Dear design office,

We run hotpot restaurants and want a robot waiter that is a show in itself: a gold figure that pedals along with a brass-coloured hotel drinks trolley, while seated guests help themselves. We need 30 a year.

It must carry 15 beer bottles, 75 mm across and 290 mm high (allow 18 kg), and two or three juice jugs (allow 7 kg). Set them down between 400 and 900 mm above the floor. Beer and juice get spilled every day.

The lane is level, smooth tile painted black, with a white line 70 mm wide. At each table where it should wait there is a white patch, its middle 85 mm to the right of the line's middle. Curves have a radius of 1.25 m or more, measured on the line. It travels at 0.3 m/s. Keep it within 1.85 m long, 700 mm wide and 1.45 m high, and under 75 kg empty, because two people lift it over the doorstep. Staff also push it by hand when it is switched off.

It should run on 24 V for four hours between charges, with no trailing cable.

Children will touch it. It must halt for a person in its way, and stop within 100 mm of the command, with or without power. We want an emergency stop at the trolley and another at the figure. Where the figure's knees fold, nothing hard may close to less than 25 mm, the finger gap of ISO 13854. Guests will lean on it: 100 N on a forearm, or sideways at the shoulder, must do no damage.

It will be built by a small metalwork shop. They laminate nothing, and they make no moulds or press tools for a run this short.

Regards,
Restaurant operations

---

**1. What the lane and the guests ask**

Loaded, the robot weighs about 65 + 25 = 90 kg. Rolling drag at 3% is 26 N, and reaching 0.3 m/s in one second takes another 27 N, so the drive must push with 53 N. The motion energy is only 90 x 0.3² / 2 = 4 J. The hard case is the guest: 100 N at a shoulder 998 mm up is a 100 N m roll moment.

**2. The rider is towed, not carried**

A rider fixed to the trolley's frame is simpler. But his wheel stands 749 mm behind the trolley's axle, and on the 1.25 m curve it would have to run about 33° sideways. A castor there would cure that, but could not turn the pedals. So the rider sits on the rear half of a small bicycle, hitched behind the trolley, and its 370 mm wheel trails round the curve.

Driving that rear wheel loses too. It carries under 20 kg, and it would push a hinged train. The trolley's nose carries about 50 kg: bottles 18, batteries and electronics 9, drive unit 8, half the frame 14. So the nose pulls.

**3. Two motors pull and steer**

A steering motor would be a third drive. Instead, two driven wheels, 440 mm apart, hang on a free swivel, and the difference of their speeds turns it. Their axle lies 25 mm behind the kingpin, so the unit castors when staff push.

- Speed: 0.3 m/s on a 130 mm wheel is 44 rpm; the motors give 60.
- Torque: 53 N x 0.065 m / 2 = 1.7 N m each, against 5 N m rated.
- Bearings: 245 N per wheel, 14 mm outside the outer 6001, loads that bearing with 245 x 34 / 20 = 417 N. A jaw coupling keeps this load off the gearbox.
- Kingpin: a 51104 takes the weight; a 6003 above and a plain bush below take the side loads.
- Angle: the 1.25 m curve needs 22° of swivel. The controller allows 25°, and urethane-sleeved pins stop it at 45°.

**4. A hitch that turns and pitches but does not roll**

One ball joint would let the rider fall over: even on stabilisers 700 mm apart, he and the bicycle would resist with only 19 x 9.81 x 0.35 m = 65 N m against the guest's 100. One upright hinge would lift a wheel on an uneven floor. I use two points, one above the other. An M10 rod end at 158 mm takes the pull. A 26 mm roller runs in a fore-and-aft slot about 307 mm higher. The slot gives 3° of pitch each way, or 28 mm at the rear wheel. The curve asks 38° of yaw; a horned stop ends it at 50°.

The guest's push puts 99.8 N m / 0.307 m = 325 N on each point. The top tube then bends over 386 mm: 325 x 386 / 1,594 mm³ = 79 MPa. The frame is open at the front, hence 28 x 4 tube in S355. The rod end's stud is worse: 325 x 24 / 53 mm³ = 147 MPa.

**5. The floor turns the legs**

A crank motor would need power across the hitch and would fight the wheel's speed. The towed wheel drives the crank by an 18-tooth cog, a chain and a 24-tooth ring, at about 12 rpm. Hip, knee and pedal form a four-bar; hip and knee turn in acetal bushes on 10 mm journals.

The cog slips between friction washers: 2 x 0.35 x 140 N x 24.1 mm = 2.4 N m, which is 65 N of chain pull. A keyed tab washer keeps that drag off the spring and nut, so the setting does not creep. At the crank's dead centres the clutch cannot limit the knee's force. The crank bends the knee 106° at most, so the shank's hard shoulder is cut to stay 27 mm from the thigh up to 108°. A bare 25 mm would not last: on each face printing can take 0.3 mm, paint 0.1 mm and play on the screws 0.25 mm, together 2 x 0.65 = 1.3 mm. Soft foam fills out what is cut away.

**6. Bottles above, batteries below**

Batteries under the rider's seat would load the undriven wheel. They go into a steel tub over the nose. Its lid is the bottle floor, 490 mm up, with eleven bottles round four. Foam and sealing screws keep beer out. The batteries' gas leaves by three 10 mm holes in the tub's wall, just below the floor. Bare, they would take in beer that runs over the rim, so a hood printed in PA12 covers them. It is open only below, by 48 x 6 = 288 mm² against the holes' 236 mm². The jugs stand on 6 mm toughened glass at 806 mm, on six pads.

Two 12 V, 12 Ah batteries allow a mean of about 2.4 A for four hours, because their 12 Ah hold only for a 20-hour discharge. Running takes 26 N x 0.3 m/s = 8 W, about 0.7 A at half efficiency, plus 0.27 A for sensors and a little for the logic.

**7. Following, halting, stopping**

Two sensors 60 mm apart look just inside the line's edges; a third, 85 mm to the right, reads the patches. Six ultrasonic rangers look ahead, up to table height and to both flanks. A rise in motor current worth 30 N of push also stops the robot.

A stop drops relays that put each motor across a 4.7 ohm resistor, so braking needs no supply. A key position opens those resistors for pushing. There is no holding brake, because the lane is level.

**8. Making it at 30 a year**

- Trolley frame: 304 tube and rod, sawn or bent, notched, welded and brass plated; only the hitch's cross bar, plate and peg stay bare. The main tube is 22 mm, so one hole saw serves its joints.
- Brackets, deck, tub: laser-cut sheet, folded or rolled where needed.
- Shafts, hubs, housings: turned, with bearing seats that must align cut in one chucking where the shape allows.
- Bicycle frame: S355 tube, welded and painted; the crank bearing seats are bored after welding.
- Body and limbs: PA12 printed from powder, mostly with 2.5 mm walls, painted. Laminating and moulds are ruled out. The thigh's shells lie corner to corner on the bed.
- Bought: motors, bearings, rear wheel, chain, pedals, rod end, sensors, batteries, glass.

**9. Putting it together, and getting back in**

1. Weld and plate the trolley frame; fit the lower rangers.
2. Build the nose unit on the bench; bolt it under the keel with four M8 screws.
3. Fit wheels, deck, swivel potentiometer and tub. Only then glue the hood over the tub's vents: it stands 9 mm out, and the top ring leaves the tub 6 mm. Fit batteries, board and switches; close the bottle floor.
4. Set the clutch to 2.4 N m and bend one tab into its nut. Build up the bicycle and hitch it.
5. Add skeleton, torso and head, then legs and arms; lay in the glass.

Motor and sensor leads pass the kingpin in slack loops between clips. One lead crosses the hitch behind an in-line plug. Eight screws open the tub for service.

**10. Check against the brief**

- Size: met standing straight; 1,640 x 620 x 1,304 mm, over the hub caps' balls. That leaves 210 mm of length for the contact edge. In the tightest curve the hinged figure takes more width: from the rear of its shoulder to the far hub cap 595 x sin 38° + 211 x cos 38° + 310 = 843 mm, so the 700 mm are missed there. Whether they must hold in curves too has still to be asked of the restaurants; if so, the robot must become narrower or the curves wider.
- Mass: estimated 65 kg, which leaves 10 kg for the contact edge, stabilisers and guards; to be weighed with them.
- Drinks and heights: met; 15 bottles at 490 mm, jugs at 806 mm, within 400 to 900. The 18 kg bend the 2 mm steel floor with 1.24 x 177 / (3.14 x 2²) = 17 MPa, the 7 kg the glass with 69 x 350 / 4 / 2,478 = 2.4 MPa.
- Speed: met; 60 rpm against 44, and against 44 x 1.47 / 1.25 = 52 at the outer wheel in the tightest curve.
- Curves: the tightest one fits, with 22° of swivel against 25° and 38° of yaw against 50°. Whether the last 3° of swivel are enough to correct with is to be tested.
- Waiting at the tables: to be tested; the third sensor runs over the middle of the patches.
- 24 V without a trailing cable: met. Four hours: to be tested.
- Spills: to be tested. The bottle floor is sealed, and a hood covers the vents in the tub's wall just below it. The switches, fuse holder and charging socket sit in the same wall, and the model has no seals for them and no cap for the socket yet; these must be added before release.
- Pushing by hand: to be tested. The key cuts the motors off, but their gearboxes still turn with the wheels.
- Stop within 100 mm: estimated 50 mm; to be tested.
- Halting for people: missed; to be tested once the contact edge is in. The rangers are not safety-rated, and there is no contact edge. A safety-rated one round the nose must drop the stop relays, and give way further than the robot still rolls. Its height has to be worked out, because in front of the lowest hoop it would stand in the rangers' sound.
- Emergency stops: met, one at each place, but both are on the right side.
- Knee gap: met as drawn; 27 mm, and 25.7 mm after the worst of printing, paint and play. To be gauged on the first legs.
- 100 N at the shoulder: missed in a curve, where the empty robot may lift a wheel; about 147 MPa in the rod end's stud by calculation; the struts under the seat, the welds, and the sway are to be tested.
- 100 N on a forearm: 17.5 N m on the 30 mm square tenon is about 4 MPa; to be tested at its root.

Weak spots: that shoulder push nearly tips the empty robot. The trolley, about 46 kg, resists with roughly 46 x 9.81 x 0.235 m = 106 N m on the straight and with less in a curve, so a wheel may lift there. Stabilisers beside the rear wheel, as on a child's bicycle, must catch such a push; how far out they stand, within the 700 mm, has to be worked out for the tightest curve. The cranks also pass the chain stays closely; only the clutch softens a nip there, so for children's fingers the brief is missed. A fixed guard plate behind each crank must cover stay and chain; only about 4 mm is free there, so how far cranks and feet must move out for it has to be worked out.

The model that follows still lacks the contact edge, the stabilisers and the guard plates, which protect people, and the seals and the socket's cap, which keep spills out. We will release the robot only when all of these are in.

design.py (build123d, millimetres) builds the pieces and their assembly, and ends with product, the parts list, where each made piece names the folder of its shop programs. Part 1 of 5:

FILE: design.py
"""Pedalling waiter robot: a gold rider on half a child's bicycle, hitched behind a line-following drinks trolley.

x points to the rear, the rider's left is -y, and x = 0 is the trolley's axle.
"""
import functools
from collections import namedtuple
from math import acos, asin, atan2, cos, degrees, pi, radians, sin, sqrt, tan

from build123d import *


X, Y, Z = Vector(1, 0, 0), Vector(0, 1, 0), Vector(0, 0, 1)
SIDES = (-1, 1)  # left, right
BASE = (Align.CENTER, Align.CENTER, Align.MIN)
TOP = (Align.CENTER, Align.CENTER, Align.MAX)
CUT = Mode.SUBTRACT
Drilled = namedtuple("Drilled", "at along d depth tap tap_depth pitch", defaults=(0, 0, 0))
PITCH = {3: 0.5, 4: 0.7, 5: 0.8, 6: 1, 8: 1.25, 10: 1.5}
CLEAR = {3: 3.4, 4: 4.5, 5: 5.5, 6: 6.6, 8: 9, 10: 10.5}
TAP_DRILL = {3: 2.5, 4: 3.3, 5: 4.2, 6: 5, 8: 6.8, 10: 8.5}
LEAD = 0.5  # lead-in chamfer


def polar(r, angle):
    return r * cos(radians(angle)), r * sin(radians(angle))


def tapped(at, along, size, deep, through=False):
    return Drilled(at, along, TAP_DRILL[size], deep + (0 if through else 3 * PITCH[size]), size, deep)


def square(side):
    return [(a * side / 2, b * side / 2) for a in SIDES for b in SIDES]


# ---- standard parts
CAP_HEAD = {3: (5.5, 2.5), 4: (7, 3), 5: (8.5, 4), 6: (10, 5), 8: (13, 6), 10: (16, 8)}  # ISO 4762: head, key
BUTTON_HEAD = {4: (7.6, 2.2, 2.5), 5: (9.5, 2.75, 3)}  # ISO 7380: head, height, key
LOCK_NUT = {4: (7, 3.2, 5), 8: (13, 6.8, 9.2), 10: (16, 8.4, 11.4)}  # ISO 10511: flats, hexagon, height
PAN_HEAD = {2.9: (5.5, 2.4), 4.2: (8, 3.5)}
BEARING_RING = {12: 17.1, 17: 22.8}  # over the inner ring
KEY_W, KEY_L, KEY_DEPTH, KEY_HUB = 4, 10, 2.5, 1.8  # DIN 6885 A
MOTOR_KEY_W, MOTOR_KEY_L, MOTOR_KEY_DEPTH, MOTOR_KEY_HUB = 3, 12, 1.8, 1.4  # DIN 6885 A
TUBE_PLUG_CAP = 3
END_WASHER, WASHER = (5.3, 15, 1), (5.3, 10, 1)  # ISO 7093 M5, ISO 7089 M5
CLINCH_HOLE = 5.4
P_CLIP_D, P_CLIP_W, P_CLIP_T, P_CLIP_REACH = 10, 10, 1.2, 13  # reach: from the cable to the screw
P_CLIP_R = P_CLIP_D / 2 + P_CLIP_T

# ---- trolley frame
TUBE, TUBE_WALL, BASE_WALL = 22, 1.2, 2
RAIL, RAIL_WALL = 12, 1.5  # shelf rails and spokes
ROD, NOSE_ROD = 8, 10  # guard rods
NOTCH = 22.2  # hole saw for the tube joints
EAR, RAIL_EAR = 5, 9.5  # a notched tube ends so far from the axis that it meets
HALF = 200  # posts from the middle; also the radius of the nose
NOSE_X, SHELF_X, SHORT_POST_X, UPRIGHT_X, TAIL_X, HANDLE_X = -495, -285, -40, 158, 160, 354
WHEEL_D = 375
RAIL_Z = WHEEL_D / 2
POST_FOOT_Z = 158
GUARD_Z, HANDLE_FOOT_Z, SHORT_POST_Z, CROSS_BAR_Z, RING_Z = 272, 378, 392, 480, 490
BOTTLE_GUARD_Z, SHELF_FOOT_Z, POST_Z, SHELF_Z, SHELF_GUARD_Z, SHELF_POST_Z, HANDLE_Z = 560, 655, 675, 800, 880, 900, 932
SWEEP_R, CORNER_R, ROD_R = 150, 50, 12  # bend radii
REAR_GUARD_X = 25
BOTTLE_GUARD_GAP = 9  # degrees from a post to the guard's leg
FINIAL_BALL, FINIAL_NECK, FINIAL_COLLAR, FINIAL_COLLAR_H, FINIAL_H = 26, 18, 24, 5, 22
SPIGOT, SPIGOT_L = 19.3, 4  # in the bore of the tube
HANDLE_BALL = 32
HANDLE_BALL_FLAT = sqrt(HANDLE_BALL**2 - TUBE**2) / 2
HANDLE_BALL_GAP = sqrt(HANDLE_BALL**2 - (TUBE - 2 * TUBE_WALL) ** 2) / 2
INSIDE = HALF - TUBE / 2
HAND_Y, GRIP_TILT = 142, 22
TAPPING_PILOT = 3.4
AXLE_D = 15


def notch(point, along, d=NOTCH, across=TUBE):
    return Drilled(Vector(point) - Vector(along) * across, along, d, 2 * across)


def front_upright(z):
    """x and lean from plumb of the shelf upright's middle at a height."""
    lean = asin(max(SHELF_FOOT_Z + SWEEP_R - z, 0) / SWEEP_R)
    return SHELF_X - SWEEP_R * (1 - cos(lean)), degrees(lean)


def rear_upright(z):
    lean = asin(max(HANDLE_FOOT_Z + SWEEP_R - z, z - HANDLE_Z + SWEEP_R, 0) / SWEEP_R)
    return UPRIGHT_X + SWEEP_R * (1 - cos(lean)) * (1 if z > CROSS_BAR_Z else -1), degrees(lean)


BASE_RAIL_HOLES = [hole for s in SIDES for hole in (notch((NOSE_X, s * HALF, 0), -Z), notch((0, s * HALF, 0), -s * Y, AXLE_D + 0.1))]
HALF_HOOP_HOLES = [notch((0, s * HALF, 0), -Z) for s in SIDES]
UPRIGHT_HOLES = [notch((0, 0, 0), -Z)]
SHORT_POST_L = SHORT_POST_Z - RAIL_Z - EAR
SHORT_POST_HOLES = [notch((0, 0, -EAR), X)]
CROSS_L = 2 * (HALF - EAR)
CROSS_HOLES = [notch((0, 0, z), X) for z in (-EAR, CROSS_L + EAR)]
HANDLE_L = 2 * (HALF - HANDLE_BALL_FLAT)
HANDLE_HOLES = [Drilled((TUBE / 2, 0, HANDLE_L / 2 + s * HAND_Y), -X, d, deep) for d, deep in ((CLEAR[4], TUBE), (9, 4)) for s in SIDES]  # the head passes the near wall
HAND_SCREW_SEAT = sqrt((TUBE / 2 - TUBE_WALL) ** 2 - (PAN_HEAD[4.2][0] / 2) ** 2)
CROSS_BAR_X, CROSS_BAR_LEAN = rear_upright(CROSS_BAR_Z)
SHELF_ENDS, GUARD_ENDS = ((front_upright(z), rear_upright(z)) for z in (SHELF_Z, SHELF_GUARD_Z))
SIDE_RAIL_X = [x - s * RAIL_EAR for s, (x, _) in zip(SIDES, SHELF_ENDS)]
SIDE_RAIL_L, END_RAIL_L = SIDE_RAIL_X[1] - SIDE_RAIL_X[0], 2 * (HALF - RAIL_EAR)
SIDE_RAIL_HOLES = [notch((0, 0, x - SIDE_RAIL_X[0]), X.rotate(Axis.Y, -lean)) for x, lean in SHELF_ENDS]
END_RAIL_HOLES = [notch((0, 0, z), X) for z in (-RAIL_EAR, END_RAIL_L + RAIL_EAR)]
SIDE_GUARD_X = [x - s * TUBE / 2 / cos(radians(lean)) for s, (x, lean) in zip(SIDES, GUARD_ENDS)]
SIDE_GUARD_L, SIDE_GUARD_MITRES = SIDE_GUARD_X[1] - SIDE_GUARD_X[0], [round(lean, 1) for _, lean in GUARD_ENDS]

# ---- shelf and deck
GLASS_T, GLASS_GAP = 6, 4
GLASS_X = (SHELF_X + TUBE / 2 + GLASS_GAP, UPRIGHT_X - TUBE / 2 - GLASS_GAP)
GLASS_HALF = HALF - RAIL / 2 - 1
TAB_T, TAB_W, TAB_L, TAB_HOLE = 4, 24, 30, 20
CLIP_X = (-256, 65, 129)  # a clip at each corner keeps the pane from tipping
CLIP_Z = SHELF_Z - RAIL / 4  # top of the clips
CLIP_Y = HALF - sqrt((RAIL / 2) ** 2 - (CLIP_Z - SHELF_Z) ** 2)
PAD_D, PAD_T = 10, 3
GLASS_Z = CLIP_Z + PAD_T
DECK_T, DECK_HALF = 1.5, 188
DECK_Z = RAIL_Z + TUBE / 2  # underside
DECK_TOP = DECK_Z + DECK_T
TAB_Y = HALF - sqrt((TUBE / 2) ** 2 - (DECK_Z - TAB_T - RAIL_Z) ** 2)  # where a tab meets the rail
DECK_TAB_X, REAR_TAB_Y, BEARER_SCREW_Y = (-290, -110, 80), 65, 181
REAR_TAB_X = TAIL_X - HALF + TAB_Y
DECK_SCREWS = [(x, s * (TAB_Y - TAB_HOLE)) for x in DECK_TAB_X for s in SIDES] + [(REAR_TAB_X - TAB_HOLE, s * REAR_TAB_Y) for s in SIDES]
TAB_HOLES = [tapped((TAB_HOLE, 0, TAB_T), -Z, 4, TAB_T, through=True)]

# ---- tub
TUB_R, TUB_T = 183, 1
TUB_H = RING_Z + 4 - DECK_TOP
TUB_SEAM = 90  # degrees from the rear, on the far side
TUB_RING_T, TUB_RING_BORE, TUB_SCREW_R = 4, 328, 173
TUB_RING_R = TUB_R - TUB_T - 0.2
TUB_ANGLES, TUB_RESTS = (50, 130, 230, 310), (100, 130, 230, 260)  # degrees from the rear
TUB_SCREWS = [polar(TUB_SCREW_R, a) for a in TUB_ANGLES]
TUB_RING_HOLES = [tapped((x, y, TUB_RING_T), -Z, 4, TUB_RING_T, through=True) for x, y in TUB_SCREWS]
FLOOR_T, FLOOR_R = 2, 181
GASKET_T, FLOOR_SPACER = 3, (4.3, 8, 2)  # the spacers stop the foam at two thirds
FLOOR_SCREWS = [polar(TUB_SCREW_R, 45 * k) for k in range(8)]
LEDGE_HOLES = [tapped((x, y, TUB_RING_T), -Z, 4, TUB_RING_T, through=True) for x, y in FLOOR_SCREWS]
FLOOR_Z = RING_Z - FLOOR_T
LEDGE_TOP = FLOOR_Z - FLOOR_SPACER[2]
PANEL_HOLES = {"stop": (112, 440, 22.3), "start": (76, 440, 22.3), "key": (62, 420, 22.3), "fuse": (136, 420, 12.5), "charge": (150, 420, 16.2)}  # angle, height, hole
RANGER_HOLE = 18.4
PANEL_HOLES |= {"left ranger": (200, 238, RANGER_HOLE), "right ranger": (160, 238, RANGER_HOLE)}
LUG_W, LUG_L, LUG_Z, LUG_R = 18, 33, (238, 457), TUB_R + 0.1  # lugs on the front posts take the screws through the tub's wall
LUG_AHEAD = degrees(acos((LUG_R + TAB_T + TUBE / 2) / HALF))  # where a lug lies against both tub and post
LUGS = [(s * (90 + LUG_AHEAD), z) for s in SIDES for z in LUG_Z]
TUB_HOLES = [*PANEL_HOLES.values(), *[(a, z, CLEAR[4]) for a, z in LUGS], *[(a, 466, 10) for a in (124, 129, 134)]]  # with the batteries' vents
VENT_HOOD, VENT_HOOD_WALL, VENT_HOOD_AT = (28, 54, 9), 3, (129, 463)  # high, wide, deep; angle and height of its middle, under the top ring

# ---- rangers: two low in the tub's nose; one under it, one above them that looks up at table height, and one under each flank
RANGER_D, RANGER_NOSE, RANGER_L, RANGER_NUT = 18, 7, 50, (24, 4)  # M18 x 1; the nose stands out of its panel
RANGER_X, RANGER_Z, RANGER_T, RANGER_W = -167, 156, 2, 32  # x: the bracket's front, from the kingpin
FLANK_X, FLANK_Y = -255, 161  # between nose wheel and trolley wheel, which both stay out of the cone
FLANK_FOLD = [(INSIDE, RAIL_Z), (FLANK_Y - RANGER_T / 2, RAIL_Z), (FLANK_Y - RANGER_T / 2, RANGER_Z - RANGER_W / 2)]
HIGH_Z, HIGH_TILT, HIGH_SLOT = 420, 30, (22, 18.6)  # the cone runs from level to just clear of the top ring
HIGH_SOCKET_D, HIGH_SOCKET_L = 24, 20
HIGH_SOCKET_IN = (TUB_R - sqrt((TUB_R - TUB_T) ** 2 - (HIGH_SOCKET_D / 2) ** 2)) / cos(radians(HIGH_TILT))  # its mitre lies against the inside of the wall
HIGH_SLOT_Z = HIGH_Z - TUB_T / 2 * tan(radians(HIGH_TILT))
HIGH_SOCKET_HOLES = [Drilled((0, 0, 0), Z, RANGER_D - 1, HIGH_SOCKET_L + HIGH_SOCKET_D / 4, RANGER_D, HIGH_SOCKET_L + HIGH_SOCKET_D / 4, 1)]

# ---- spoked wheels
WHEEL_Y = 266
RIM_BORE, RIM_W, RIM_H, RIM_EDGE, TYRE = 316, 25, 16, 9, 22  # the round tyre lies in the rim's well
RIM_R, TYRE_R = (RIM_BORE + RIM_H) / 2, (WHEEL_D - TYRE) / 2
SPOKES, SPOKE_TURN = 6, 2
HUB_D, HUB_W, HUB_BARREL, HUB_L = 90, 16, 40, 34
SPOKE_L = (RIM_BORE - HUB_D) / 2 - 0.2
WHEEL_BEARING, BEARING_GAP, LIP = (12, 28, 8), 12, 2  # 6001
BEARING_PRESS = 0.012  # N7 in a housing, k5 on a shaft
WHEEL_SEAT = WHEEL_BEARING[1] - BEARING_PRESS
BEARING_STACK = 2 * WHEEL_BEARING[2] + BEARING_GAP
BEARING_SHOULDER = 24  # clears the inner ring
HUB_Y = WHEEL_Y + HUB_W / 2 - HUB_L  # inner end of the hub
CAP_D, CAP_T, CAP_DOME, CAP_DOME_H, CAP_BALL, CAP_NECK, CAP_BALL_Z, CAP_BORE, CAP_BORE_H = 66, 4, 32, 16, 22, 16, 25, 22, 12
CAP_SPIGOT = HUB_L - LIP - BEARING_STACK
CAP_STUDS = [polar(25, 30 + 360 / SPOKES * k) for k in range(SPOKES)]
HUB_HOLES = [tapped((x, y, HUB_L), -Z, 6, HUB_W, through=True) for x, y in CAP_STUDS]
CAP_HOLES = [Drilled((x, y, CAP_T), -Z, CLEAR[6], CAP_T) for x, y in CAP_STUDS]
AXLE_SHOULDER = HUB_Y + LIP
AXLE_JOURNAL = AXLE_SHOULDER + BEARING_STACK - 0.5
AXLE_END = AXLE_JOURNAL + 14.5
M10_RELIEF = (7.8, 2.5)  # diameter, width

# ---- the load
BOTTLE_D, BOTTLE_H = 75, 290
BOTTLES = [polar(134, 205 + 360 / 11 * k) for k in range(11)] + [polar(56, 205 + 90 * k) for k in range(4)]
JUGS = [(-196, -106, -104), (-26, -100, -56)]  # x, y, the way of the handle

# ---- keel under the deck
KEEL_T, KEEL_HALF, KEEL_DEPTH, KEEL_TONGUE = 3, 73, 24, 54
KEEL_TOP = RAIL_Z - TUBE / 2
KEEL_Z = KEEL_TOP - KEEL_T
KEEL_X = (NOSE_X - 105, 130)  # the flanges
BEARER_X = (NOSE_X + 155, NOSE_X + 66)
NOSE_BEARER_HOLES = CROSS_HOLES + [Drilled((0, -TUBE / 2, CROSS_L / 2 + s * BEARER_SCREW_Y), Y, TAPPING_PILOT, 2 * TUBE_WALL) for s in SIDES]
BEARER_SCREWS = [(BEARER_X[1], s * BEARER_SCREW_Y) for s in SIDES]
BOLT_SQUARE = 80
HITCH_X, HITCH_Z = 205, 158
CLEVIS_BOLTS = [(x + 94, y) for x, y in square(BOLT_SQUARE)]
CLEVIS_X, CLEVIS_T, CLEVIS_HALF = (38, HITCH_X), 3, 22.5  # its sides end at the hitch bolt, clear of the low tube's swing
HITCH_LUG_R, WELD_NUT = 16, (8, 14, 6.5)  # DIN 929: thread, flats, height
KEEL_CLIPS, KEEL_CLIP_DROP = [(NOSE_X - 85, -1), (NOSE_X - 85, 1), (85, 1)], 15  # x and side of the P-clips; their screws below the top
KEEL_CLIP_Z = KEEL_TOP - KEEL_CLIP_DROP - P_CLIP_REACH
KEEL_HOLES = [tapped((x, s * KEEL_HALF, -KEEL_CLIP_DROP), -s * Y, 4, KEEL_T, through=True) for x, s in KEEL_CLIPS]
INLINE_D, INLINE_FRONT, INLINE_REAR = 10, 15, 50  # the in-line plug and socket, from their clip
KEEL_FOLD = [(-KEEL_HALF + KEEL_T / 2, -KEEL_DEPTH), (-KEEL_HALF + KEEL_T / 2, -KEEL_T / 2), (KEEL_HALF - KEEL_T / 2, -KEEL_T / 2), (KEEL_HALF - KEEL_T / 2, -KEEL_DEPTH)]

# ---- nose unit, about the kingpin
SWIVEL, TRAIL = 45, 25  # the wheels' axle lies behind the kingpin, so they castor when the robot is pushed
NOSE_WHEEL_D, NOSE_WHEEL_W, NOSE_WHEEL_Y, TREADS = 130, 36, 220, 22
NOSE_Z = NOSE_WHEEL_D / 2
DRIVE_T, DRIVE_TOP, DRIVE_HALF, DRIVE_Y, DRIVE_FOOT = 4, 110, 56, 182, 30
DRIVE_X = (-DRIVE_HALF, TRAIL + DRIVE_HALF)
DRIVE_FOLD = [(s * (DRIVE_Y - DRIVE_T / 2), z) for s, z in ((-1, DRIVE_FOOT), (-1, DRIVE_TOP - DRIVE_T / 2), (1, DRIVE_TOP - DRIVE_T / 2), (1, DRIVE_FOOT))]
DRIVE_RIB_H = 22
MOTOR_Y, MOTOR_D, GEARBOX_L, MOTOR_L, ENCODER_L = 132, 42, 50, 67, 14
MOTOR_SHAFT, MOTOR_SHAFT_L, MOTOR_SHOULDER, MOTOR_BOSS, MOTOR_PCD = 10, 20, 12, 25, 35
MOTOR_SCREWS = [polar(MOTOR_PCD / 2, 45 + 90 * k) for k in range(4)]
MOTOR_PLUG = (MOTOR_D / 2 + 4, -GEARBOX_L - MOTOR_L - ENCODER_L / 2)  # radius, z
# Both hubs of the coupling are keyed, and it lies shut in between the motor shaft's shoulder and the wheel shaft's collar.
COUPLING_D, COUPLING_HUB, COUPLING_GAP = 25, 14, 12  # the shafts end at the spider's gap
COUPLING_Z, JAW_ANGLE, JAW_BORE, COUPLING_SCREW_L = MOTOR_SHAFT_L - COUPLING_HUB, 48, 13, 5  # z: from the motor's face
MOTOR_KEY = COUPLING_Z + COUPLING_HUB / 2
SHAFT_D, SHAFT_COLLAR = WHEEL_BEARING[0], 16
SHAFT_STUB = DRIVE_Y - MOTOR_Y - MOTOR_SHAFT_L - COUPLING_GAP
STUB_KEY = COUPLING_HUB / 2 - SHAFT_STUB
KEY_TOPS = (MOTOR_SHAFT / 2 - MOTOR_KEY_DEPTH + MOTOR_KEY_W, SHAFT_D / 2 - KEY_DEPTH + KEY_W)  # a set screw bears on each
CARRIER_D, CARRIER_FLANGE, CARRIER_FLANGE_T, CARRIER_SPIGOT, CARRIER_SPIGOT_L = 36, 68, 6, 44, DRIVE_T + 3  # the spigot passes the plate and centres the motor bracket
PILOT_PLAY = 0.03
BORE_GROOVE, BORE_CIRCLIP_T = 29.4, 1.2  # DIN 472, 28
CARRIER_SCREWS = [polar(28, 45 + 90 * k) for k in range(4)]
CARRIER_HOLES = [Drilled((x, y, CARRIER_FLANGE_T), -Z, CLEAR[4], CARRIER_FLANGE_T) for x, y in CARRIER_SCREWS]
MOTOR_BRACKET_D, MOTOR_BRACKET_FLOOR, MOTOR_BRACKET_L = 66, 4, DRIVE_Y - DRIVE_T - MOTOR_Y
MOTOR_BRACKET_HOLES = [Drilled((x, y, 0), Z, CLEAR[4], MOTOR_BRACKET_FLOOR) for x, y in MOTOR_SCREWS] + [
    Drilled((MOTOR_BRACKET_D / 2, 0, MOTOR_KEY), -X, 6, (MOTOR_BRACKET_D - CARRIER_SPIGOT) / 2 + 1)]  # to the set screw
MOTOR_BRACKET_TAPS = [tapped((x, y, MOTOR_BRACKET_L), -Z, 4, 12) for x, y in CARRIER_SCREWS]
NOSE_HUB_D, NOSE_HUB_FLANGE, NOSE_HUB_CUP, NOSE_DISC_T, NOSE_DISC_BORE = 76, 88, 60, 3, 22
NOSE_HUB_Y = NOSE_WHEEL_Y - NOSE_WHEEL_W / 2
NOSE_HUB_L = NOSE_WHEEL_W - NOSE_DISC_T - 1
NOSE_HUB_WEB = DRIVE_Y + BEARING_STACK + BEARING_GAP - NOSE_HUB_Y  # where the web begins
NOSE_DISC_SCREWS = [polar(22, 45 + 90 * k) for k in range(4)]
NOSE_HUB_HOLES = [tapped((x, y, NOSE_HUB_L), -Z, 4, NOSE_HUB_L - NOSE_HUB_WEB, through=True) for x, y in NOSE_DISC_SCREWS]
SHAFT_END = NOSE_HUB_Y + NOSE_HUB_L - DRIVE_Y - 0.3
SHAFT_KEY = SHAFT_END - KEY_L / 2 - 1.2
SHAFT_HOLES = [tapped((0, 0, SHAFT_END), -Z, 5, 13)]
KING_BEARING, THRUST, KING_BUSH = (17, 35, 10), (20, 35, 10), (20, 23, 15)  # 6003, 51104, wrapped bush
KING_JOURNAL = KING_BUSH[0] - 0.03  # f7, for the bush and the thrust washer
KING_FLANGE, KING_FLANGE_T, KING_PILOT, KING_STUB, KING_TOP = 56, 8, 20, (6, 13), 200 - DRIVE_TOP  # the stub: across, long
KING_SCREWS = [polar(22, a) for a in (45, 135, 225, 300)]  # one is off the pattern, so the stub's flat always looks left
CIRCLIP_GROOVE, CIRCLIP_T = 16.2, 1  # DIN 471, 17
CIRCLIP_Z = KEEL_Z - DRIVE_TOP + 0.05
KING_HOLES = [tapped((x, y, 0), Z, 5, KING_FLANGE_T, through=True) for x, y in KING_SCREWS]
THRUST_Z = DRIVE_TOP + KING_FLANGE_T
HOUSING_Z = THRUST_Z + 4
HOUSING_H, HOUSING_D, HOUSING_FLANGE, HOUSING_FLANGE_T = KEEL_Z - HOUSING_Z, 52, 132, 12
HOUSING_RECESS = THRUST_Z + THRUST[2] - HOUSING_Z
HOUSING_HOLES = [tapped((x, y, HOUSING_H), -Z, 8, HOUSING_FLANGE_T, through=True) for x, y in square(BOLT_SQUARE)]
KEEL_BORE = 31
PEG_D, PEG_R, BUFFER_D, BUFFER_H, BUFFER_STUD = 20, 80, 20, 20, 16
PEG_L = KEEL_Z - DRIVE_TOP - 4
BUFFERS = [polar(PEG_R, s * (SWIVEL + 2 * degrees(asin((PEG_D + BUFFER_D) / 4 / PEG_R)))) for s in SIDES]
SENSOR, SENSOR_Y, SENSOR_Z, SENSOR_X = (50, 28, 80), 30, 15, -130  # long, wide, high; its back. Both look just inside the edges of the 70 mm line: if neither sees it, it is lost
SENSOR_T, SENSOR_ARM_HALF, SENSOR_ARM_SCREWS, SENSOR_SCREWS = 3, SENSOR_Y + SENSOR[1] / 2, [(-46, -25), (-46, 25)], (18, 58)
SENSOR_FOLD = [(-31, DRIVE_TOP + SENSOR_T / 2), (SENSOR_X + SENSOR_T / 2, DRIVE_TOP + SENSOR_T / 2), (SENSOR_X + SENSOR_T / 2, SENSOR_Z)]
MARK_Y, SENSOR_WING_TOP = 85, 88  # a third sensor, right of the line, reads the white patch at each table
SENSOR_YS = (-SENSOR_Y, SENSOR_Y, MARK_Y)
DRIVE_CLIP_X, DRIVE_CLIP_Y = -40, 52  # P-clips for the leads
DRIVE_HOLES = [tapped((x, y, DRIVE_TOP), -Z, 4, DRIVE_T, through=True) for x, y in SENSOR_ARM_SCREWS + [(DRIVE_CLIP_X, s * (DRIVE_CLIP_Y + P_CLIP_REACH)) for s in SIDES]]

# ---- in the tub, about the kingpin
THIN = 1.5  # straps and brackets
POT_Z, POT_SPAN, POT_HALF, POT_SCREW_X, POT_FOOT = 225, 22, 14, 35, 44  # top of the bracket
POT_D, POT_BUSH, POT_BUSH_L, POT_SHAFT, POT_SHAFT_L = 16.5, 7, 7, 6, 20
POT_FLAT, POT_FLAT_L, POT_LUG_R = 1.5, 10, 7.8  # the flat, from the axis, is on the kingpin's stub too; the lug keeps the case from turning
OLDHAM_D, OLDHAM_L, OLDHAM_HUB, OLDHAM_SCREW_L = 16, 25, 10, 6  # it takes up the frame's error between kingpin and potentiometer
OLDHAM_Z, OLDHAM_SCREWS = DRIVE_TOP + KING_TOP - POT_FLAT_L, (4, OLDHAM_L - 4)
KEY_HOLE = 16  # in the deck, over each screw of the nose unit
BATTERY, BATTERY_Y, TERMINAL = (151, 98, 95), 70, (62, 32, 6)  # terminals: x, either side, high
FRAME_T, FRAME_HALF, FRAME_R = 5, (102, 132), 156
STRAP_HALF, STRAP_SPAN, STRAP_SCREW_X, STRAP_FOOT = 16, BATTERY[0] / 2 + 3, 92, 101
BATTERY_PAD, BATTERY_PAD_GAP = (130, 30, 6), 4
STRAP_H = BATTERY[2] + BATTERY_PAD_GAP - FRAME_T + THIN
STRAP_SCREWS = [(a * STRAP_SCREW_X, b * BATTERY_Y) for a in SIDES for b in SIDES]
CLINCHES = STRAP_SCREWS + [(s * POT_SCREW_X, 0) for s in SIDES]
GROMMETS, GROMMET = [(-120, -86), (-120, 86), (120, 86), (120, -86)], (19, 25, 31, 2, DECK_T)  # bore, hole, flange, its thickness, sheet; the six-way plugs pass
LEAD_HOLE = 16
LEAD_GROMMET = (12, LEAD_HOLE, 21, 3, 4)  # the in-line plug passes
DECK_TUB_HOLES = [(0, 0, OLDHAM_D + 6)] + [(x, y, KEY_HOLE) for x, y in square(BOLT_SQUARE)] + [(x, y, CLEAR[4]) for x, y in TUB_SCREWS] + [(x, y, CLINCH_HOLE) for x, y in CLINCHES] + [(x, y, GROMMET[1]) for x, y in GROMMETS]
BOX_X, BOX_Z, BOX, BOX_FLOOR, BOX_SLOT, LID_T = -25, DECK_TOP + FRAME_T + STRAP_H, (154, 182, 53), 3, (132, 14), 3
BOX_STUD_X = (-30, 30)
BOX_STUDS = [(x, s * BATTERY_Y) for x in BOX_STUD_X for s in SIDES]
LID_SCREWS = [(a * (BOX[0] / 2 - 6), b * (BOX[1] / 2 - 6)) for a in SIDES for b in SIDES]
BOARD, BOARD_T, BOARD_Z, BOARD_REST = (130, 146), 1.6, 14, 2  # a rib reaches so far under the middle of each edge
BOARD_SCREWS = [(a * (BOARD[0] / 2 - 6), b * (BOARD[1] / 2 - 5)) for a in SIDES for b in SIDES]
SOCKET_PITCH, SOCKET_W, SOCKET_H, SOCKET_X = 2.5, 5.75, 13, BOARD[0] / 2 - 8  # JST XH, with its plug
SUPPLY_PITCH, SUPPLY_W = 3.96, 8.5  # JST VH
POT_PITCH, POT_W = 2, 4.5  # JST PH
SENSOR_ROW, SENSOR_ROW_PITCH = ("left line", "left ranger", "middle ranger", "high ranger", "right ranger", "mark", "right line"), 11.5
RANGER_NAMES = ("middle ranger", "left flank", "right flank", "left ranger", "right ranger", "high ranger")
SOCKETS = {"left motor": (-SOCKET_X, -50, 6), "right motor": (-SOCKET_X, 50, 6),
           **{name: (-SOCKET_X, (k - 3) * SENSOR_ROW_PITCH, 4 if name in RANGER_NAMES else 3) for k, name in enumerate(SENSOR_ROW)},
           "left brake": (17, -40, 2), "right brake": (17, 60, 2),  # a plug fits only the sockets that are wired like its own
           "left flank": (SOCKET_X, -58, 4), "charger": (SOCKET_X, -47, 2), "supply": (SOCKET_X, -26, 2), "swivel": (SOCKET_X, -8, 3), "buttons": (SOCKET_X, 14, 4),
           "rider": (SOCKET_X, 36, 5), "right flank": (SOCKET_X, 54, 4)}  # x, y, ways
PANEL_DEPTH = {"stop": 40, "start": 36, "key": 36, "fuse": 32, "charge": 12}
PANEL_NUT = {"stop": (22, 27, 3), "start": (22, 27, 3), "key": (22, 27, 3), "fuse": (12, 14, 2), "charge": (16, 19, 2.5), "pot": (7, 10, 2),
             "left ranger": (RANGER_D, *RANGER_NUT), "right ranger": (RANGER_D, *RANGER_NUT)}  # thread, flats, height
CHARGE_PINS = [polar(3.8, 90 * k) for k in range(4)]  # plus, inhibit, minus, inhibit


def hat(span, foot, high, thick):
    """Middle line of a strap with two feet on z = 0."""
    right = [(span, high - thick / 2), (span, thick / 2), (foot, thick / 2)]
    return [(-x, z) for x, z in right[::-1]] + right


POT_FOLD = hat(POT_SPAN, POT_FOOT, POT_Z - DECK_TOP, THIN)
STRAP_FOLD = hat(STRAP_SPAN, STRAP_FOOT, STRAP_H, THIN)

# ---- hitch
# The yaw lets the bicycle trail freely on any circle of 1.12 m radius at the nose (25 degrees of swivel, 44 of yaw).
YAW, TILT, LEAN = 50, 3, 0.02  # the roller in its slot keeps the rider upright
FRAME_TUBE, FRAME_WALL, FRAME_EAR = 28, 4, 6  # the frame is open at the front, so its tubes and stays take all the twist
ROD_END_BORE, ROD_END_BALL, ROD_END_W, ROD_END_EYE, ROD_END_EYE_W, ROD_END_L, ROD_END_THREAD = 10, 19.05, 14, 28, 10.5, 48, 29  # M10
HITCH_SPACER, HITCH_SPACER_D, HITCH_SPACER_BORE, HITCH_SPIGOT_L = KEEL_Z - HITCH_Z - ROD_END_W / 2, 18, 8.2, 6.5  # the spigot is pressed into the ball
CLEVIS_H = 2 * (KEEL_Z - HITCH_Z) + CLEVIS_T
CLEVIS_FOLD = [(y, -z) for y, z in hat(CLEVIS_HALF, KEEL_TONGUE, CLEVIS_H, CLEVIS_T)]
HITCH_PLATE_T, HITCH_PLATE_HALF, HITCH_PLATE_X = 8, (70, 54), (CROSS_BAR_X - 14, HITCH_X + 42)
HITCH_PLATE_Z = CROSS_BAR_Z - TUBE / 2 - HITCH_PLATE_T
HITCH_PIN_D, HITCH_PIN_L, HITCH_PIN_THREAD, HITCH_WASHER = 12, 20, 16, (13, 37, 3)  # ISO 7379; ISO 7093 M12, wider than the slot, so the roller can't leave it
ROLLER_D, ROLLER_L = 26, HITCH_PIN_L - HITCH_WASHER[2] - 0.4
HITCH_TRAVEL = round((HITCH_PLATE_Z + HITCH_PLATE_T - HITCH_Z) * tan(radians(TILT)), 1)
TOP_TUBE_Z, HEAD_TUBE_D, HEAD_TUBE_L = 442, 32, 34
HITCH_HEAD_TOP = TOP_TUBE_Z + HEAD_TUBE_L / 2
HITCH_HEAD_HOLES = [tapped((0, 0, HEAD_TUBE_L), -Z, 10, HITCH_PIN_THREAD + 3)]
YAW_PEG_D, YAW_PEG_L = 12, 24  # under the middle of the cross bar, in line with the slot
YAW_STOP_Z, YAW_STOP_T, YAW_STOP_R, HORN_L, HORN_W = 443, 10, 28, 76, 16
PLUG_AT, PLUG_COLLAR, PLUG_L = 29, 8, 26  # from the ball
PLUG_HOLES = [tapped((0, 0, 0), Z, 10, PLUG_L, through=True)]
LEAD_R, TIES = 2.8, (90, 160)  # room for the rider's lead, and its ties along each left stay
BOOT_D, BOOT_L, BOOT_AT = 46, 100, 100

# ---- bicycle
CRANK_X, CRANK_Z, CRANK, CRANK_ANGLE = 502, 168, 89, 12
CHAIN_PITCH, CHAIN_LINKS, CHAIN_ROLLER, CHAIN_Y = 12.7, 60, 7.75, 52  # 1/2 x 1/8 inch
CHAIN_INSIDE, CHAIN_PLATE, CHAIN_H = 3.4, 1, 9.6
RING_TEETH, COG_TEETH, TOOTH_T = 24, 18, 3
RING_R, COG_R = (CHAIN_PITCH / 2 / sin(pi / n) for n in (RING_TEETH, COG_TEETH))
CHAIN_CENTRES = 247.35
REAR_D, REAR_W, REAR_RIM, REAR_SPOKES, REAR_AXLE = 370, 54, 254, 28, 14  # 14 x 2.125 inch, 14 mm axle
REAR_Z = REAR_D / 2
REAR_X = CRANK_X + sqrt(CHAIN_CENTRES**2 - (REAR_Z - CRANK_Z) ** 2)
DROPOUT_Y, DROPOUT_T, DROPOUT_R, DROPOUT_REACH, DROPOUT_ARM, STAY_END = 135 / 2, 10, 19, 46, 36, 26
REAR_SHOULDER, REAR_HUB_END, REAR_AXLE_END, AXLE_NUT = 36, 46, 92, (19, 12)  # the nut: flats, height
FREEWHEEL, FREEWHEEL_PITCH = 34.8, 1.058  # ISO 6698 freewheel thread, 1.37 inch x 24
SEAT_STAY, CHAIN_STAY, STRUT, STAY_SLOT = 22, 20, 18, DROPOUT_T + 0.3
BRIDGE_X, BRIDGE_L, SEAT_STAY_Y, CHAIN_STAY_Y = 605, 92, 32, 19
SHELL_D, SHELL_L = 36, 68  # bottom bracket
SHELL_SEAT = SHELL_L / 2 - WHEEL_BEARING[2]
SEAT_TOP, SEAT_T, SEAT_X, SEAT_HALF, SEAT_H, SEAT_NOSE = 566, 4, (584, 774), 54, 26, 10
SEAT_FOLD = [(s * (SEAT_HALF - SEAT_T / 2), z) for s, z in ((-1, -SEAT_H), (-1, -SEAT_T / 2), (1, -SEAT_T / 2), (1, -SEAT_H))]
FRONT_STRUT_X, REAR_STRUT_X = (582, 602), 706  # foot and top; top
SEAT_BOLTS, SEAT_LEAD = [(a * 28, b * 32) for a in SIDES for b in SIDES], (-54, -24)  # from the hips
CRANK_Y, CRANK_T, CRANK_BOSS, CRANK_EYE = 60, 12, 28, 22
PEDAL_THREAD, PEDAL_PITCH = 12.7, 1.27  # 1/2 inch x 20, left-handed on the left
PEDAL, PEDAL_SPINDLE = (62, 76, 22), 9
SPINDLE_END = CRANK_Y + CRANK_T - 0.3
SPINDLE_KEYS = (KEY_L / 2 + 1.2 - SPINDLE_END, CHAIN_Y - 4, SPINDLE_END - KEY_L / 2 - 1.2)
SPINDLE_HOLES = [tapped((0, 0, s * SPINDLE_END), -s * Z, 5, 13) for s in SIDES]
RING_HUB_D, RING_FLANGE, RING_FLANGE_T, RING_HUB_L = 20, 56, 4, CRANK_Y - SHELL_L / 2
RING_FACE = CHAIN_Y - TOOTH_T / 2 - SHELL_L / 2  # from the bearing
RING_BORE, RING_SCREWS, RING_SPACER = RING_HUB_D + 0.3, [polar(22, 60 + 120 * k) for k in range(3)], (4.3, 8, 4)
RING_HUB_HOLES = [Drilled((x, y, RING_FACE), -Z, CLEAR[4], RING_FLANGE_T) for x, y in RING_SCREWS]
GUARD_DISC_D, GUARD_DISC_T = 114, 1.5
# The cog slips on the rear hub at 2.4 N m (140 N of spring), so neither a nip of the chain nor a held leg gets more than 65 N of chain pull
SLIP_D, SLIP_PITCH, SLIP_FLANGE, SLIP_FACE, SLIP_WASHER_T = 40, 1.5, 56, 3.5, 2
SLIP_SPRING, SLIP_SPRING_H, SLIP_NUT = (40.5, 54.5, 0.6), 0.85, (58, 9)  # the spring as fitted; KM8 nut
SLIP_Y = CHAIN_Y + TOOTH_T / 2 + SLIP_WASHER_T + SLIP_FACE  # the flange's outer face
SLIP_L, SLIP_STACK = SLIP_Y - REAR_SHOULDER, SLIP_FACE + 2 * SLIP_WASHER_T + TOOTH_T
SLIP_HOLES = [Drilled((s * (SLIP_D + SLIP_FLANGE) / 4, 0, 0), Z, 4, SLIP_FACE) for s in SIDES]  # for a pin spanner
# The tab washer slides on a key and takes the drag off spring and nut; once the torque is set, one tab is bent into a slot of the nut
SLIP_TAB_T, SLIP_TAB_W, SLIP_TAB_L, SLIP_TABS = 1.5, 5, 10, 3  # the length from the rim, along the middle line
SLIP_TAB_OPEN, SLIP_TAB_SHUT = 30, 120  # degrees: clear of chain and nut; in the nut's slot
SLIP_KEYWAY_Z, SLIP_KEYWAY_L, SLIP_KEYWAY_DEPTH, SLIP_KEY_PLAY = 16.5, 18, 1.6, 0.3  # shallow, to leave the freewheel thread whole

Member = namedtuple("Member", "place length holes mitres")


def member(start, end, across, short, notches, mitres=(0, 0)):
    """A frame tube between two points, so much short of each; across gives its x axis, and each notch is (point, along, diameter)."""
    start, way = Vector(start), (Vector(end) - Vector(start)).normalized()
    plane = Plane(start + way * short[0], z_dir=way, x_dir=Vector(across) - way * way.dot(Vector(across)))
    local = lambda v: Vector(Vector(v).dot(plane.x_dir), Vector(v).dot(plane.y_dir), Vector(v).dot(way))
    holes = [notch(local(Vector(point) - plane.origin), local(along), d + 0.2) for point, along, d in notches]
    return Member(plane.location, round((Vector(end) - start).length - sum(short), 1), holes, mitres)


def stay(side, start, d, cross):
    """A tube of diameter d from a cross tube to the dropout, which its slotted end straddles."""
    axle, start = Vector(REAR_X, side * (DROPOUT_Y + DROPOUT_T / 2), REAR_Z), Vector(start[0], side * start[1], start[2])
    toward = Vector(start.X - REAR_X, 0, start.Z - REAR_Z).normalized()
    straddle = (DROPOUT_REACH - STAY_END) / 2
    return member(start, axle + toward * (STAY_END + straddle), side * Y, (sqrt(cross * cross - d * d) / 2 - 2, -straddle), [(start, side * Y, cross)])


def strut(foot_x, top_x, along):
    foot, top = (foot_x, 0, TOP_TUBE_Z), (top_x, 0, SEAT_TOP - SEAT_T)
    return member(foot, top, X, (FRAME_EAR + 2, 0.05), [(foot, along, FRAME_TUBE)], (0, round(degrees(atan2(top_x - foot_x, top[2] - foot[2])), 1)))


TOP_TUBE = member((HITCH_X, 0, TOP_TUBE_Z), (BRIDGE_X, 0, TOP_TUBE_Z), Z, (FRAME_EAR + 1, FRAME_EAR),
                  [((HITCH_X, 0, TOP_TUBE_Z), Z, HEAD_TUBE_D), ((BRIDGE_X, 0, TOP_TUBE_Z), Y, FRAME_TUBE)])
LOW_TUBE = member((HITCH_X, 0, HITCH_Z), (CRANK_X, 0, CRANK_Z), Z, (PLUG_AT + PLUG_COLLAR, 11), [((CRANK_X, 0, CRANK_Z), Y, SHELL_D)])
SEAT_STAYS = [stay(s, (BRIDGE_X, SEAT_STAY_Y, TOP_TUBE_Z), SEAT_STAY, FRAME_TUBE) for s in SIDES]
CHAIN_STAYS = [stay(s, (CRANK_X, CHAIN_STAY_Y, CRANK_Z), CHAIN_STAY, SHELL_D) for s in SIDES]
FRONT_STRUT, REAR_STRUT = strut(*FRONT_STRUT_X, X), strut(BRIDGE_X, REAR_STRUT_X, Y)
STAY_ANGLES = [degrees(atan2(z - REAR_Z, x - REAR_X)) % 360 for x, z in ((BRIDGE_X, TOP_TUBE_Z), (CRANK_X, CRANK_Z))]

# ---- rider
SKIN = 2.5  # wall of the shells
PLAY = 0.3  # round what sits in a printed piece
HIP_X, HIP_Z, LEG_Y = 732, 618, 116
THIGH, SHANK = 318, 248
THIGH_W, HIP_R, THIGH_NECK, KNEE_R, THIGH_SCREW, SMALL_THIGH_SCREW = 68, 63, 51, 44, 150, 195
BED_DIAGONAL = 45  # the thigh's shells lie across the powder bed
SHANK_W, SHANK_SHOULDER, ANKLE_R, SHANK_SCREWS = 64, 65, 28, (85, 195)
SHANK_BROW = 32  # the shank's front reaches so near the knee
KNEE_SLOT_W, TONGUE_W, TONGUE_R, TONGUE_L, KNEE_HOOD = 36, 35, 42, 84, 16  # the thigh's front runs on over the tongue, so near the pin
# Behind the knee all that is hard stays a finger's gap apart, however the ankle is set; a foam pad fills out the shank's shoulder.
KNEE_BEND, FINGER_GAP, KNEE_PAD_T, KNEE_NOTCH = 108, 27, 12, (KNEE_R + 4, -12)  # the crank bends the knee 106 degrees at most; the gap is 25 and 2 for printing, paint and play
KNEE_SLOT = TONGUE_R + FINGER_GAP
SHOULDER_LEAN = radians(KNEE_BEND - 90) + asin((THIGH_NECK - KNEE_R) / THIGH)  # parallel to the back of the thigh
LIMB_EDGE, BOSS = 7, 14
THIGH_LINK, SHANK_LINK, LINK_WALL, LINK_END = (40, 25), (30, 20), 2, 14  # wide, deep
ANKLE_FORK = 16  # the link's front and back walls end so far from the pin
PIN, BUSH_D, BUSH_L, BUSH_FLANGE, BUSH_FLANGE_T = 10, 14, 12, 19, 2.8
TOE, HEEL, FOOT_W, FOOT_TOP, SOLE = 108, 62, 72, 12, 47  # from the ankle
ANKLE_TONGUE_W, ANKLE_TONGUE_R, ANKLE_HUB_R = 24.4, 24, 14.5
ANKLE_WASHER = (10.5, 20, 1)  # rubber, squeezed by a fifth
ANKLE_PIN_L = SHANK_LINK[0] - 0.6  # short, so that its screws set the squeeze
PEDAL_AHEAD, PEDAL_BELOW = 42, 58
ANKLE_UP, ANKLE_DOWN = 35, 25  # travel of the toe from square to the shank
ANKLE_SET = {-1: 32, 1: -19}
PEDAL_SCREWS = (-21, 21)
SPINE, SPINE_WALL, SHOULDER_BAR = 25, 2, 16
SHOULDER_X, SHOULDER_Z, ARM_Y, ARM_LEAN = HIP_X + (SPINE + SHOULDER_BAR) / 2, 998, 184, 4
UPPER_ARM, ARM_W, ARM_R, SHOULDER_R, SHOULDER_CAP, ARM_SCREW = 220, 54, 28, 54, 9, 145
FOREARM, FOREARM_W, FOREARM_H, FOREARM_SCREWS = 205, 52, 50, (62, 163)
FOREARM_ROOT, FOREARM_RIB, FOREARM_RIB_END, TENON_FILLET = 12, 3, 130, 1.5  # the tenon runs on as a block and two ribs
TENON_W, TENON_H, TENON_END = 30, 30, ARM_R - 1  # the tenon runs through the elbow
SEAM_SCREW, SEAM_NUT = UPPER_ARM - 52, (5, 8, 4.7)  # in the front of the upper arm; its nut: thread, flats, height
STANDOFF_L, STANDOFF_SEAT = 20, 8.6
SHOULDER_BAR_END = ARM_Y + ARM_W / 2 - 6
ELBOW = Vector(SHOULDER_X - UPPER_ARM * sin(radians(ARM_LEAN)), 0, SHOULDER_Z - UPPER_ARM * cos(radians(ARM_LEAN)))
HOSE_D, HOSE_ROOT, HOSE_BORE, HOSE_PITCH = 30, 20, 19, 4  # the folds open to 2.7 times their length; full yaw and tilt ask 2.1
HOSE_IN, HOSE_RUN, HOSE_R, HOSE_TURN, HOSE_RISE, HOSE_TILT, HOSE_IN_HAND = 24, 66, 66, 75, 52, 24, 12
HAND_W, FINGER, PALM_T, FINGERS, THUMB = 68, 17, 22, (40, 47, 50, 47), 48
# z, front, x of the chest's crease, half the width there, half the width at the back, back
TORSO = [(695, 668, 690, 108, 106, 838), (715, 642, 668, 120, 114, 852), (780, 624, 654, 124, 114, 850), (880, 618, 650, 131, 116, 846),
         (960, 636, 664, 139, 119, 852), (1015, 668, 690, 143, 121, 866), (1048, 700, 716, 138, 118, 871), (1062, 726, 738, 124, 108, 866)]
CREASE_R, BACK_EDGE_R, BACK_DISH = 12, 26, 5
WAIST_Z, TORSO_TOP = TORSO[0][0], TORSO[-1][0]
JOINT_WASHER_T, HIP_WASHER_D, SHOULDER_WASHER_D = 3, 122, 104  # white washers between body and limbs
SHOULDER_BOSS_R, SHOULDER_BOSS_Y = 48, ARM_Y - ARM_W / 2 - SHOULDER_CAP - JOINT_WASHER_T - 0.5
YOKE_X, YOKE_HALF, YOKE_H = (740, 856), 98, 6  # the step round the neck
DISC_D, DISC_T, DISC_Z, DISC_X = 124, 3, 866, 847
RIDER_STOP, RIDER_STOP_PAD = (800, 122, 890), (36, 6)  # the second stop button, on the right flank; its pad: across, thick
PELVIS_X, PELVIS_HALF, PELVIS_FLOOR, PELVIS_EDGE = (628, 788, 836), 78, 3, 10  # front, rear below, rear above
NECK_X, NECK_R, NECK_H, NECK_SOCKET = 802, 60, 36, 3.5
NECK_Z = TORSO_TOP + YOKE_H
HEAD_X, HEAD_Z, HEAD_R, CHIN_R, CHIN_DROP = 822, 1202, 102, 65, 103
HEAD_LEAN = degrees(atan2(HEAD_X - NECK_X, CHIN_DROP))
VISOR_AHEAD, VISOR_T = 3, 2
VISOR_SECTION = [(99, -80), (108, -4), (94, 70)]  # radius, height from the head's centre
VISOR_SIDE = [(-140, 72), (-20, 56), (44, 42), (38, 16), (-6, -62), (-50, -76), (-140, -78)]
EAR_X, EAR_Z, EAR_Y, EAR_PAD, EAR_D, EAR_T, EAR_BALL, EAR_BALL_Z, EAR_STUD = 0, 18, 109, 102.5, 56, 8, 30, 11, 30

EAR_BALL_HOLES = [tapped((0, 0, 0), Z, 5, 11)]
SPEAKER_D, SPEAKER_OPEN, SPEAKER_X, SPEAKER_RIM = 57, 51, -88, 2  # behind the visor

# ---- the rider's skeleton, about the hips
HIP_PLATE, HIP_PLATE_T, SPINE_PLATE_T = (76, 86), 5, 4
HIP_PLATE_Z = SEAT_TOP + PELVIS_FLOOR
HIP_PLATE_HOLES = [tapped((x, y, HIP_PLATE_T), -Z, 5, HIP_PLATE_T, through=True) for x, y in SEAT_BOLTS]
SPINE_Z, NECK_PLATE_Z, NECK_POST_TOP = HIP_PLATE_Z + HIP_PLATE_T, 1038, 1228
CHEST_SCREW_Z, HEAD_SCREWS = 1022, (-44, -60)
SPINE_HOLES = [Drilled((0, -SPINE / 2, HIP_Z - SPINE_Z), Y, AXLE_D + 0.1, SPINE), Drilled((SPINE / 2, 0, CHEST_SCREW_Z - SPINE_Z), -X, CLEAR[5], SPINE)]
NECK_POST_Z = NECK_PLATE_Z + SPINE_PLATE_T
NECK_POST_HOLES = [Drilled((-SPINE / 2, 0, HEAD_Z + z - NECK_POST_Z), X, TAPPING_PILOT, 2 * SPINE_WALL) for z in HEAD_SCREWS]
WAIST_PLATE_Z = WAIST_Z + SKIN
WAIST_SCREWS = [(x, s * 90) for x in (-20, 50) for s in SIDES]
STRIP, STRIP_FOOT, STRIP_X, STRIP_PITCH = (20, 54, 12), 4.5, 42, 8  # the terminal strip at which the rider's lead divides
STRIP_SCREWS = [(STRIP_X, s * (STRIP[1] / 2 - 5)) for s in SIDES]
WAIST_PLATE_HOLES = [tapped((x, y, SPINE_PLATE_T), -Z, 4, SPINE_PLATE_T, through=True) for x, y in WAIST_SCREWS + STRIP_SCREWS]
WAIST_LEAD = (0, -32)
BACK_SCREWS = [(NECK_X - HIP_X + 10, s * 34) for s in SIDES]
BACK_SCREW_GRIP = 14
NECK_PLATE_HOLES = [tapped((x, y, SPINE_PLATE_T), -Z, 4, SPINE_PLATE_T, through=True) for x, y in BACK_SCREWS]
SHOULDER_BAR_HOLES = [tapped((0, 0, s * SHOULDER_BAR_END), -s * Z, 5, 13) for s in SIDES]
HIP_FLOAT = 2
HIP_AXLE_END = LEG_Y + THIGH_W / 2 + HIP_FLOAT / 4
HIP_AXLE_SHOULDER = HIP_AXLE_END - THIGH_W - HIP_FLOAT
HIP_AXLE_HOLES = [tapped((0, 0, s * HIP_AXLE_END), -s * Z, 5, 13) for s in SIDES]
PIN_D = PIN - 0.05
KNEE_PIN_HOLES, ANKLE_PIN_HOLES = ([tapped((0, 0, s * w / 2), -s * Z, 5, 12) for s in SIDES] for w in (THIGH_LINK[0], ANKLE_PIN_L))
FORK_R = 4  # corners of the links' forks


def link_holes(link, bush, pin, screws):
    wide = link[0]
    return [Drilled((bush, 0, wide / 2), -Z, BUSH_D, wide), Drilled((pin, 0, wide / 2), -Z, PIN, wide)] + [Drilled((x, 0, wide / 2), -Z, TAPPING_PILOT, wide) for x in screws]


THIGH_LINK_HOLES, SHANK_LINK_HOLES = link_holes(THIGH_LINK, 0, THIGH, [THIGH_SCREW]), link_holes(SHANK_LINK, 0, SHANK, SHANK_SCREWS)
THIGH_LINK_HOLES += [Drilled((SMALL_THIGH_SCREW, 0, s * THIGH_LINK[0] / 2), -s * Z, 2.3, 2 * LINK_WALL) for s in SIDES]


# ---------------------------------------------------------------- features that many pieces share
def drill(holes):
    """Cuts the listed holes in the part being built; a tapped one at its major diameter."""
    for hole in holes:
        with Locations(Plane(hole.at, z_dir=hole.along)):
            Cylinder(hole.d / 2, hole.depth, align=BASE, mode=CUT)
            if hole.tap:
                Cylinder(hole.tap / 2, hole.tap_depth, align=BASE, mode=CUT)


def straight_tube(d, wall, length, holes=(), mitres=(0, 0)):
    """Round tube, or rod if wall is 0, up the z axis from 0; mitres slope its ends toward x."""
    with BuildPart() as tube:
        with BuildSketch(Plane.XY.offset(-d)):
            Circle(d / 2)
            if wall:
                Circle(d / 2 - wall, mode=CUT)
        extrude(amount=length + 2 * d)
        for z, mitre, keep in zip((0, length), mitres, (Keep.TOP, Keep.BOTTOM)):
            split(bisect_by=Plane((0, 0, z), z_dir=(-tan(radians(mitre)), 0, 1)), keep=keep)
        drill(holes)
    return tube.part


def bent_tube(path, d, wall=0, holes=()):
    with BuildPart() as tube:
        with BuildSketch(Plane(path @ 0, z_dir=path % 0)):
            Circle(d / 2)
            if wall:
                Circle(d / 2 - wall, mode=CUT)
        sweep(path=path)
        drill(holes)
    return tube.part


def half_section(*points):
    """Half the section of a turned piece, from (radius, z) corners; a third number chamfers that corner."""
    with BuildSketch(Plane.XZ) as section:
        with BuildLine():
            Polyline([p[:2] for p in points], close=True)
        make_face()
        for r, z, size in (p for p in points if len(p) == 3):
            chamfer(section.vertices().sort_by_distance((r, z, 0))[0], size)
    return section.sketch


def turned(*points, holes=()):
    with BuildPart() as piece:
        revolve(half_section(*points), Axis.Z)
        drill(holes)
    return piece.part


def ring(bore, outside, length, edge=0):
    edged = (edge,) if edge else ()
    return turned((bore / 2, 0), (outside / 2, 0, *edged), (outside / 2, length, *edged), (bore / 2, length))


def plate(blank, thick, holes=()):
    with BuildPart() as piece:
        extrude(blank, thick)
        drill(holes)
    return piece.part


def folded_section(corners, thick, plane):
    """The edge of a sheet folded along the given middle line, with an inside radius of one thickness."""
    with BuildSketch(plane) as section:
        with BuildLine():
            FilletPolyline(corners, radius=1.5 * thick)
        trace(line_width=thick)
    return section.sketch


def at(point, z_dir=Z, x_dir=None):
    """A place: the piece's origin at the point, its z axis along z_dir."""
    return Plane(point, z_dir=z_dir, x_dir=x_dir).location


# ---------------------------------------------------------------- standard parts
def hexagon(flats, height, z=0, mode=Mode.ADD):
    with BuildSketch(Plane.XY.offset(z)) as section:
        RegularPolygon(flats / 2, 6, major_radius=False)
    extrude(section.sketch, height, mode=mode)


def make_cap_screw(d, length):
    head, key = CAP_HEAD[d]
    with BuildPart() as screw:
        revolve(half_section((0, -length), (d / 2, -length, 0.1 * d), (d / 2, 0), (head / 2, 0), (head / 2, d, 0.1 * d), (0, d)), Axis.Z)
        hexagon(key, d, 0.45 * d, CUT)
    return screw.part


def domed_screw(d, length, head, height, tip):
    with BuildPart() as screw:
        with BuildSketch(Plane.XZ):
            with BuildLine():
                Polyline((head / 5, height), (0, height), (0, -length), (max(d / 2 - tip, d / 10), -length), (d / 2, tip - length), (d / 2, 0), (head / 2, 0), (head / 2, height / 6))
                RadiusArc((head / 2, height / 6), (head / 5, height), -0.55 * head)
            make_face()
        revolve(axis=Axis.Z)
    return screw.part


def make_button_screw(d, length):
    head, height, key = BUTTON_HEAD[d]
    with BuildPart() as screw:
        add(domed_screw(d, length, head, height, 0.12 * d))
        hexagon(key, height, 0.4 * height, CUT)
    return screw.part


def make_tapping_screw(d, length):
    head, height = PAN_HEAD[d]
    with BuildPart() as screw:
        add(domed_screw(d, length, head, height, 0.8 * d))
        with Locations([Location((0, 0, height), (0, 0, a)) for a in (0, 90)]):
            Box(d, d / 5, height, mode=CUT)
    return screw.part


def make_set_screw(d, length):
    with BuildPart() as screw:
        revolve(half_section((0, -length), (d / 2, -length, 0.12 * d), (d / 2, 0), (0, 0)), Axis.Z)
        hexagon(d / 2, d, -0.4 * d, CUT)
    return screw.part


def make_stud(d, length):
    return turned((0, -length), (d / 2, -length, 0.1 * d), (d / 2, 0), (0, 0))


def make_nut(d, flats, height):
    with BuildPart() as nut:
        hexagon(flats, height)
        corner = flats / sqrt(3)
        edge = min((corner - flats / 2) * 0.8, height / 4)
        revolve(half_section((d / 2, 0), (flats / 2, 0), (corner, edge), (corner, height - edge), (flats / 2, height), (d / 2, height)), Axis.Z, mode=Mode.INTERSECT)
    return nut.part


def make_lock_nut(d):
    flats, height, total = LOCK_NUT[d]
    with BuildPart() as nut:
        add(make_nut(d, flats, height))
        with Locations((0, 0, height)):
            Cone(0.47 * flats, 0.4 * flats, total - height, align=BASE)
        Cylinder(d / 2, total, align=BASE, mode=CUT)
    return nut.part


def make_dome_nut():
    with BuildPart() as nut:
        hexagon(10, 4.8)
        Cylinder(4.75, 12, align=BASE)
        fillet(nut.edges().group_by(Axis.Z)[-1], 4.5)
        Cylinder(3, 7.2, align=BASE, mode=CUT)
    return nut.part


def make_clinch_nut():
    return turned((2, -0.9), (CLINCH_HOLE / 2, -0.9), (CLINCH_HOLE / 2, 0), (3.95, 0), (3.95, 2), (2, 2))


def make_p_clip():
    """Lies on z = 0; the cable runs along y, and the screw is at +x."""
    with BuildPart() as clip:
        with BuildSketch(Plane.XZ):
            Rectangle(P_CLIP_REACH + P_CLIP_W / 2, 2 * P_CLIP_T, align=(Align.MIN, Align.MIN))
            with Locations((0, P_CLIP_R)):
                Circle(P_CLIP_R)
                Circle(P_CLIP_D / 2, mode=CUT)
        extrude(amount=P_CLIP_W / 2, both=True)
        fillet(clip.edges().filter_by(Axis.Z).group_by(Axis.X)[-1], 0.4 * P_CLIP_W)
        drill([Drilled((P_CLIP_REACH, 0, 0), Z, 4.4, 2 * P_CLIP_T)])
    return clip.part


def make_insert():
    return turned((2.5, -7), (3, -7), (3, 0), (2.5, 0))


def make_inner_ring(bore, _, width):
    return ring(bore, BEARING_RING[bore], width)


def make_outer_ring(bore, outside, width):
    return ring(BEARING_RING[bore] + 0.2, outside, width, 0.3)


def make_key(width=KEY_W, length=KEY_L):
    with BuildPart() as key:
        with BuildSketch():
            SlotOverall(length, width)
        extrude(amount=width)
    return key.part


def make_standoff():
    with BuildPart() as standoff:
        hexagon(7, STANDOFF_L)
        Cylinder(2, STANDOFF_L, align=BASE, mode=CUT)
    return standoff.part


def keyways(shaft_d, places, width=KEY_W, length=KEY_L, deep=KEY_DEPTH):
    """Cuts a keyway at each z in the +x side of the shaft being built."""
    with BuildSketch(Plane.YZ.offset(shaft_d / 2 - deep)) as slots:
        with Locations([(0, z) for z in places]):
            SlotOverall(length + 0.1, width, rotation=90)
    extrude(slots.sketch, width, mode=CUT)


def hub_keyway(shaft_d, z0, z1, width=KEY_W, deep=KEY_HUB):
    with Locations((0, 0, z0)):
        Box(shaft_d / 2 + deep, width, z1 - z0, align=(Align.MIN, Align.CENTER, Align.MIN), mode=CUT)


def key_place(shaft_d, z, deep=KEY_DEPTH):
    return at((shaft_d / 2 - deep, 0, z), X, Z)


def make_tube_plug(d, wall):
    bore = d / 2 - wall
    return turned((0, 0), (bore - 2, 0), (bore - 2, -10), (bore + 0.02, -10, 1), (bore + 0.02, 0), (d / 2, 0), (d / 2, TUBE_PLUG_CAP, 1), (0, TUBE_PLUG_CAP))
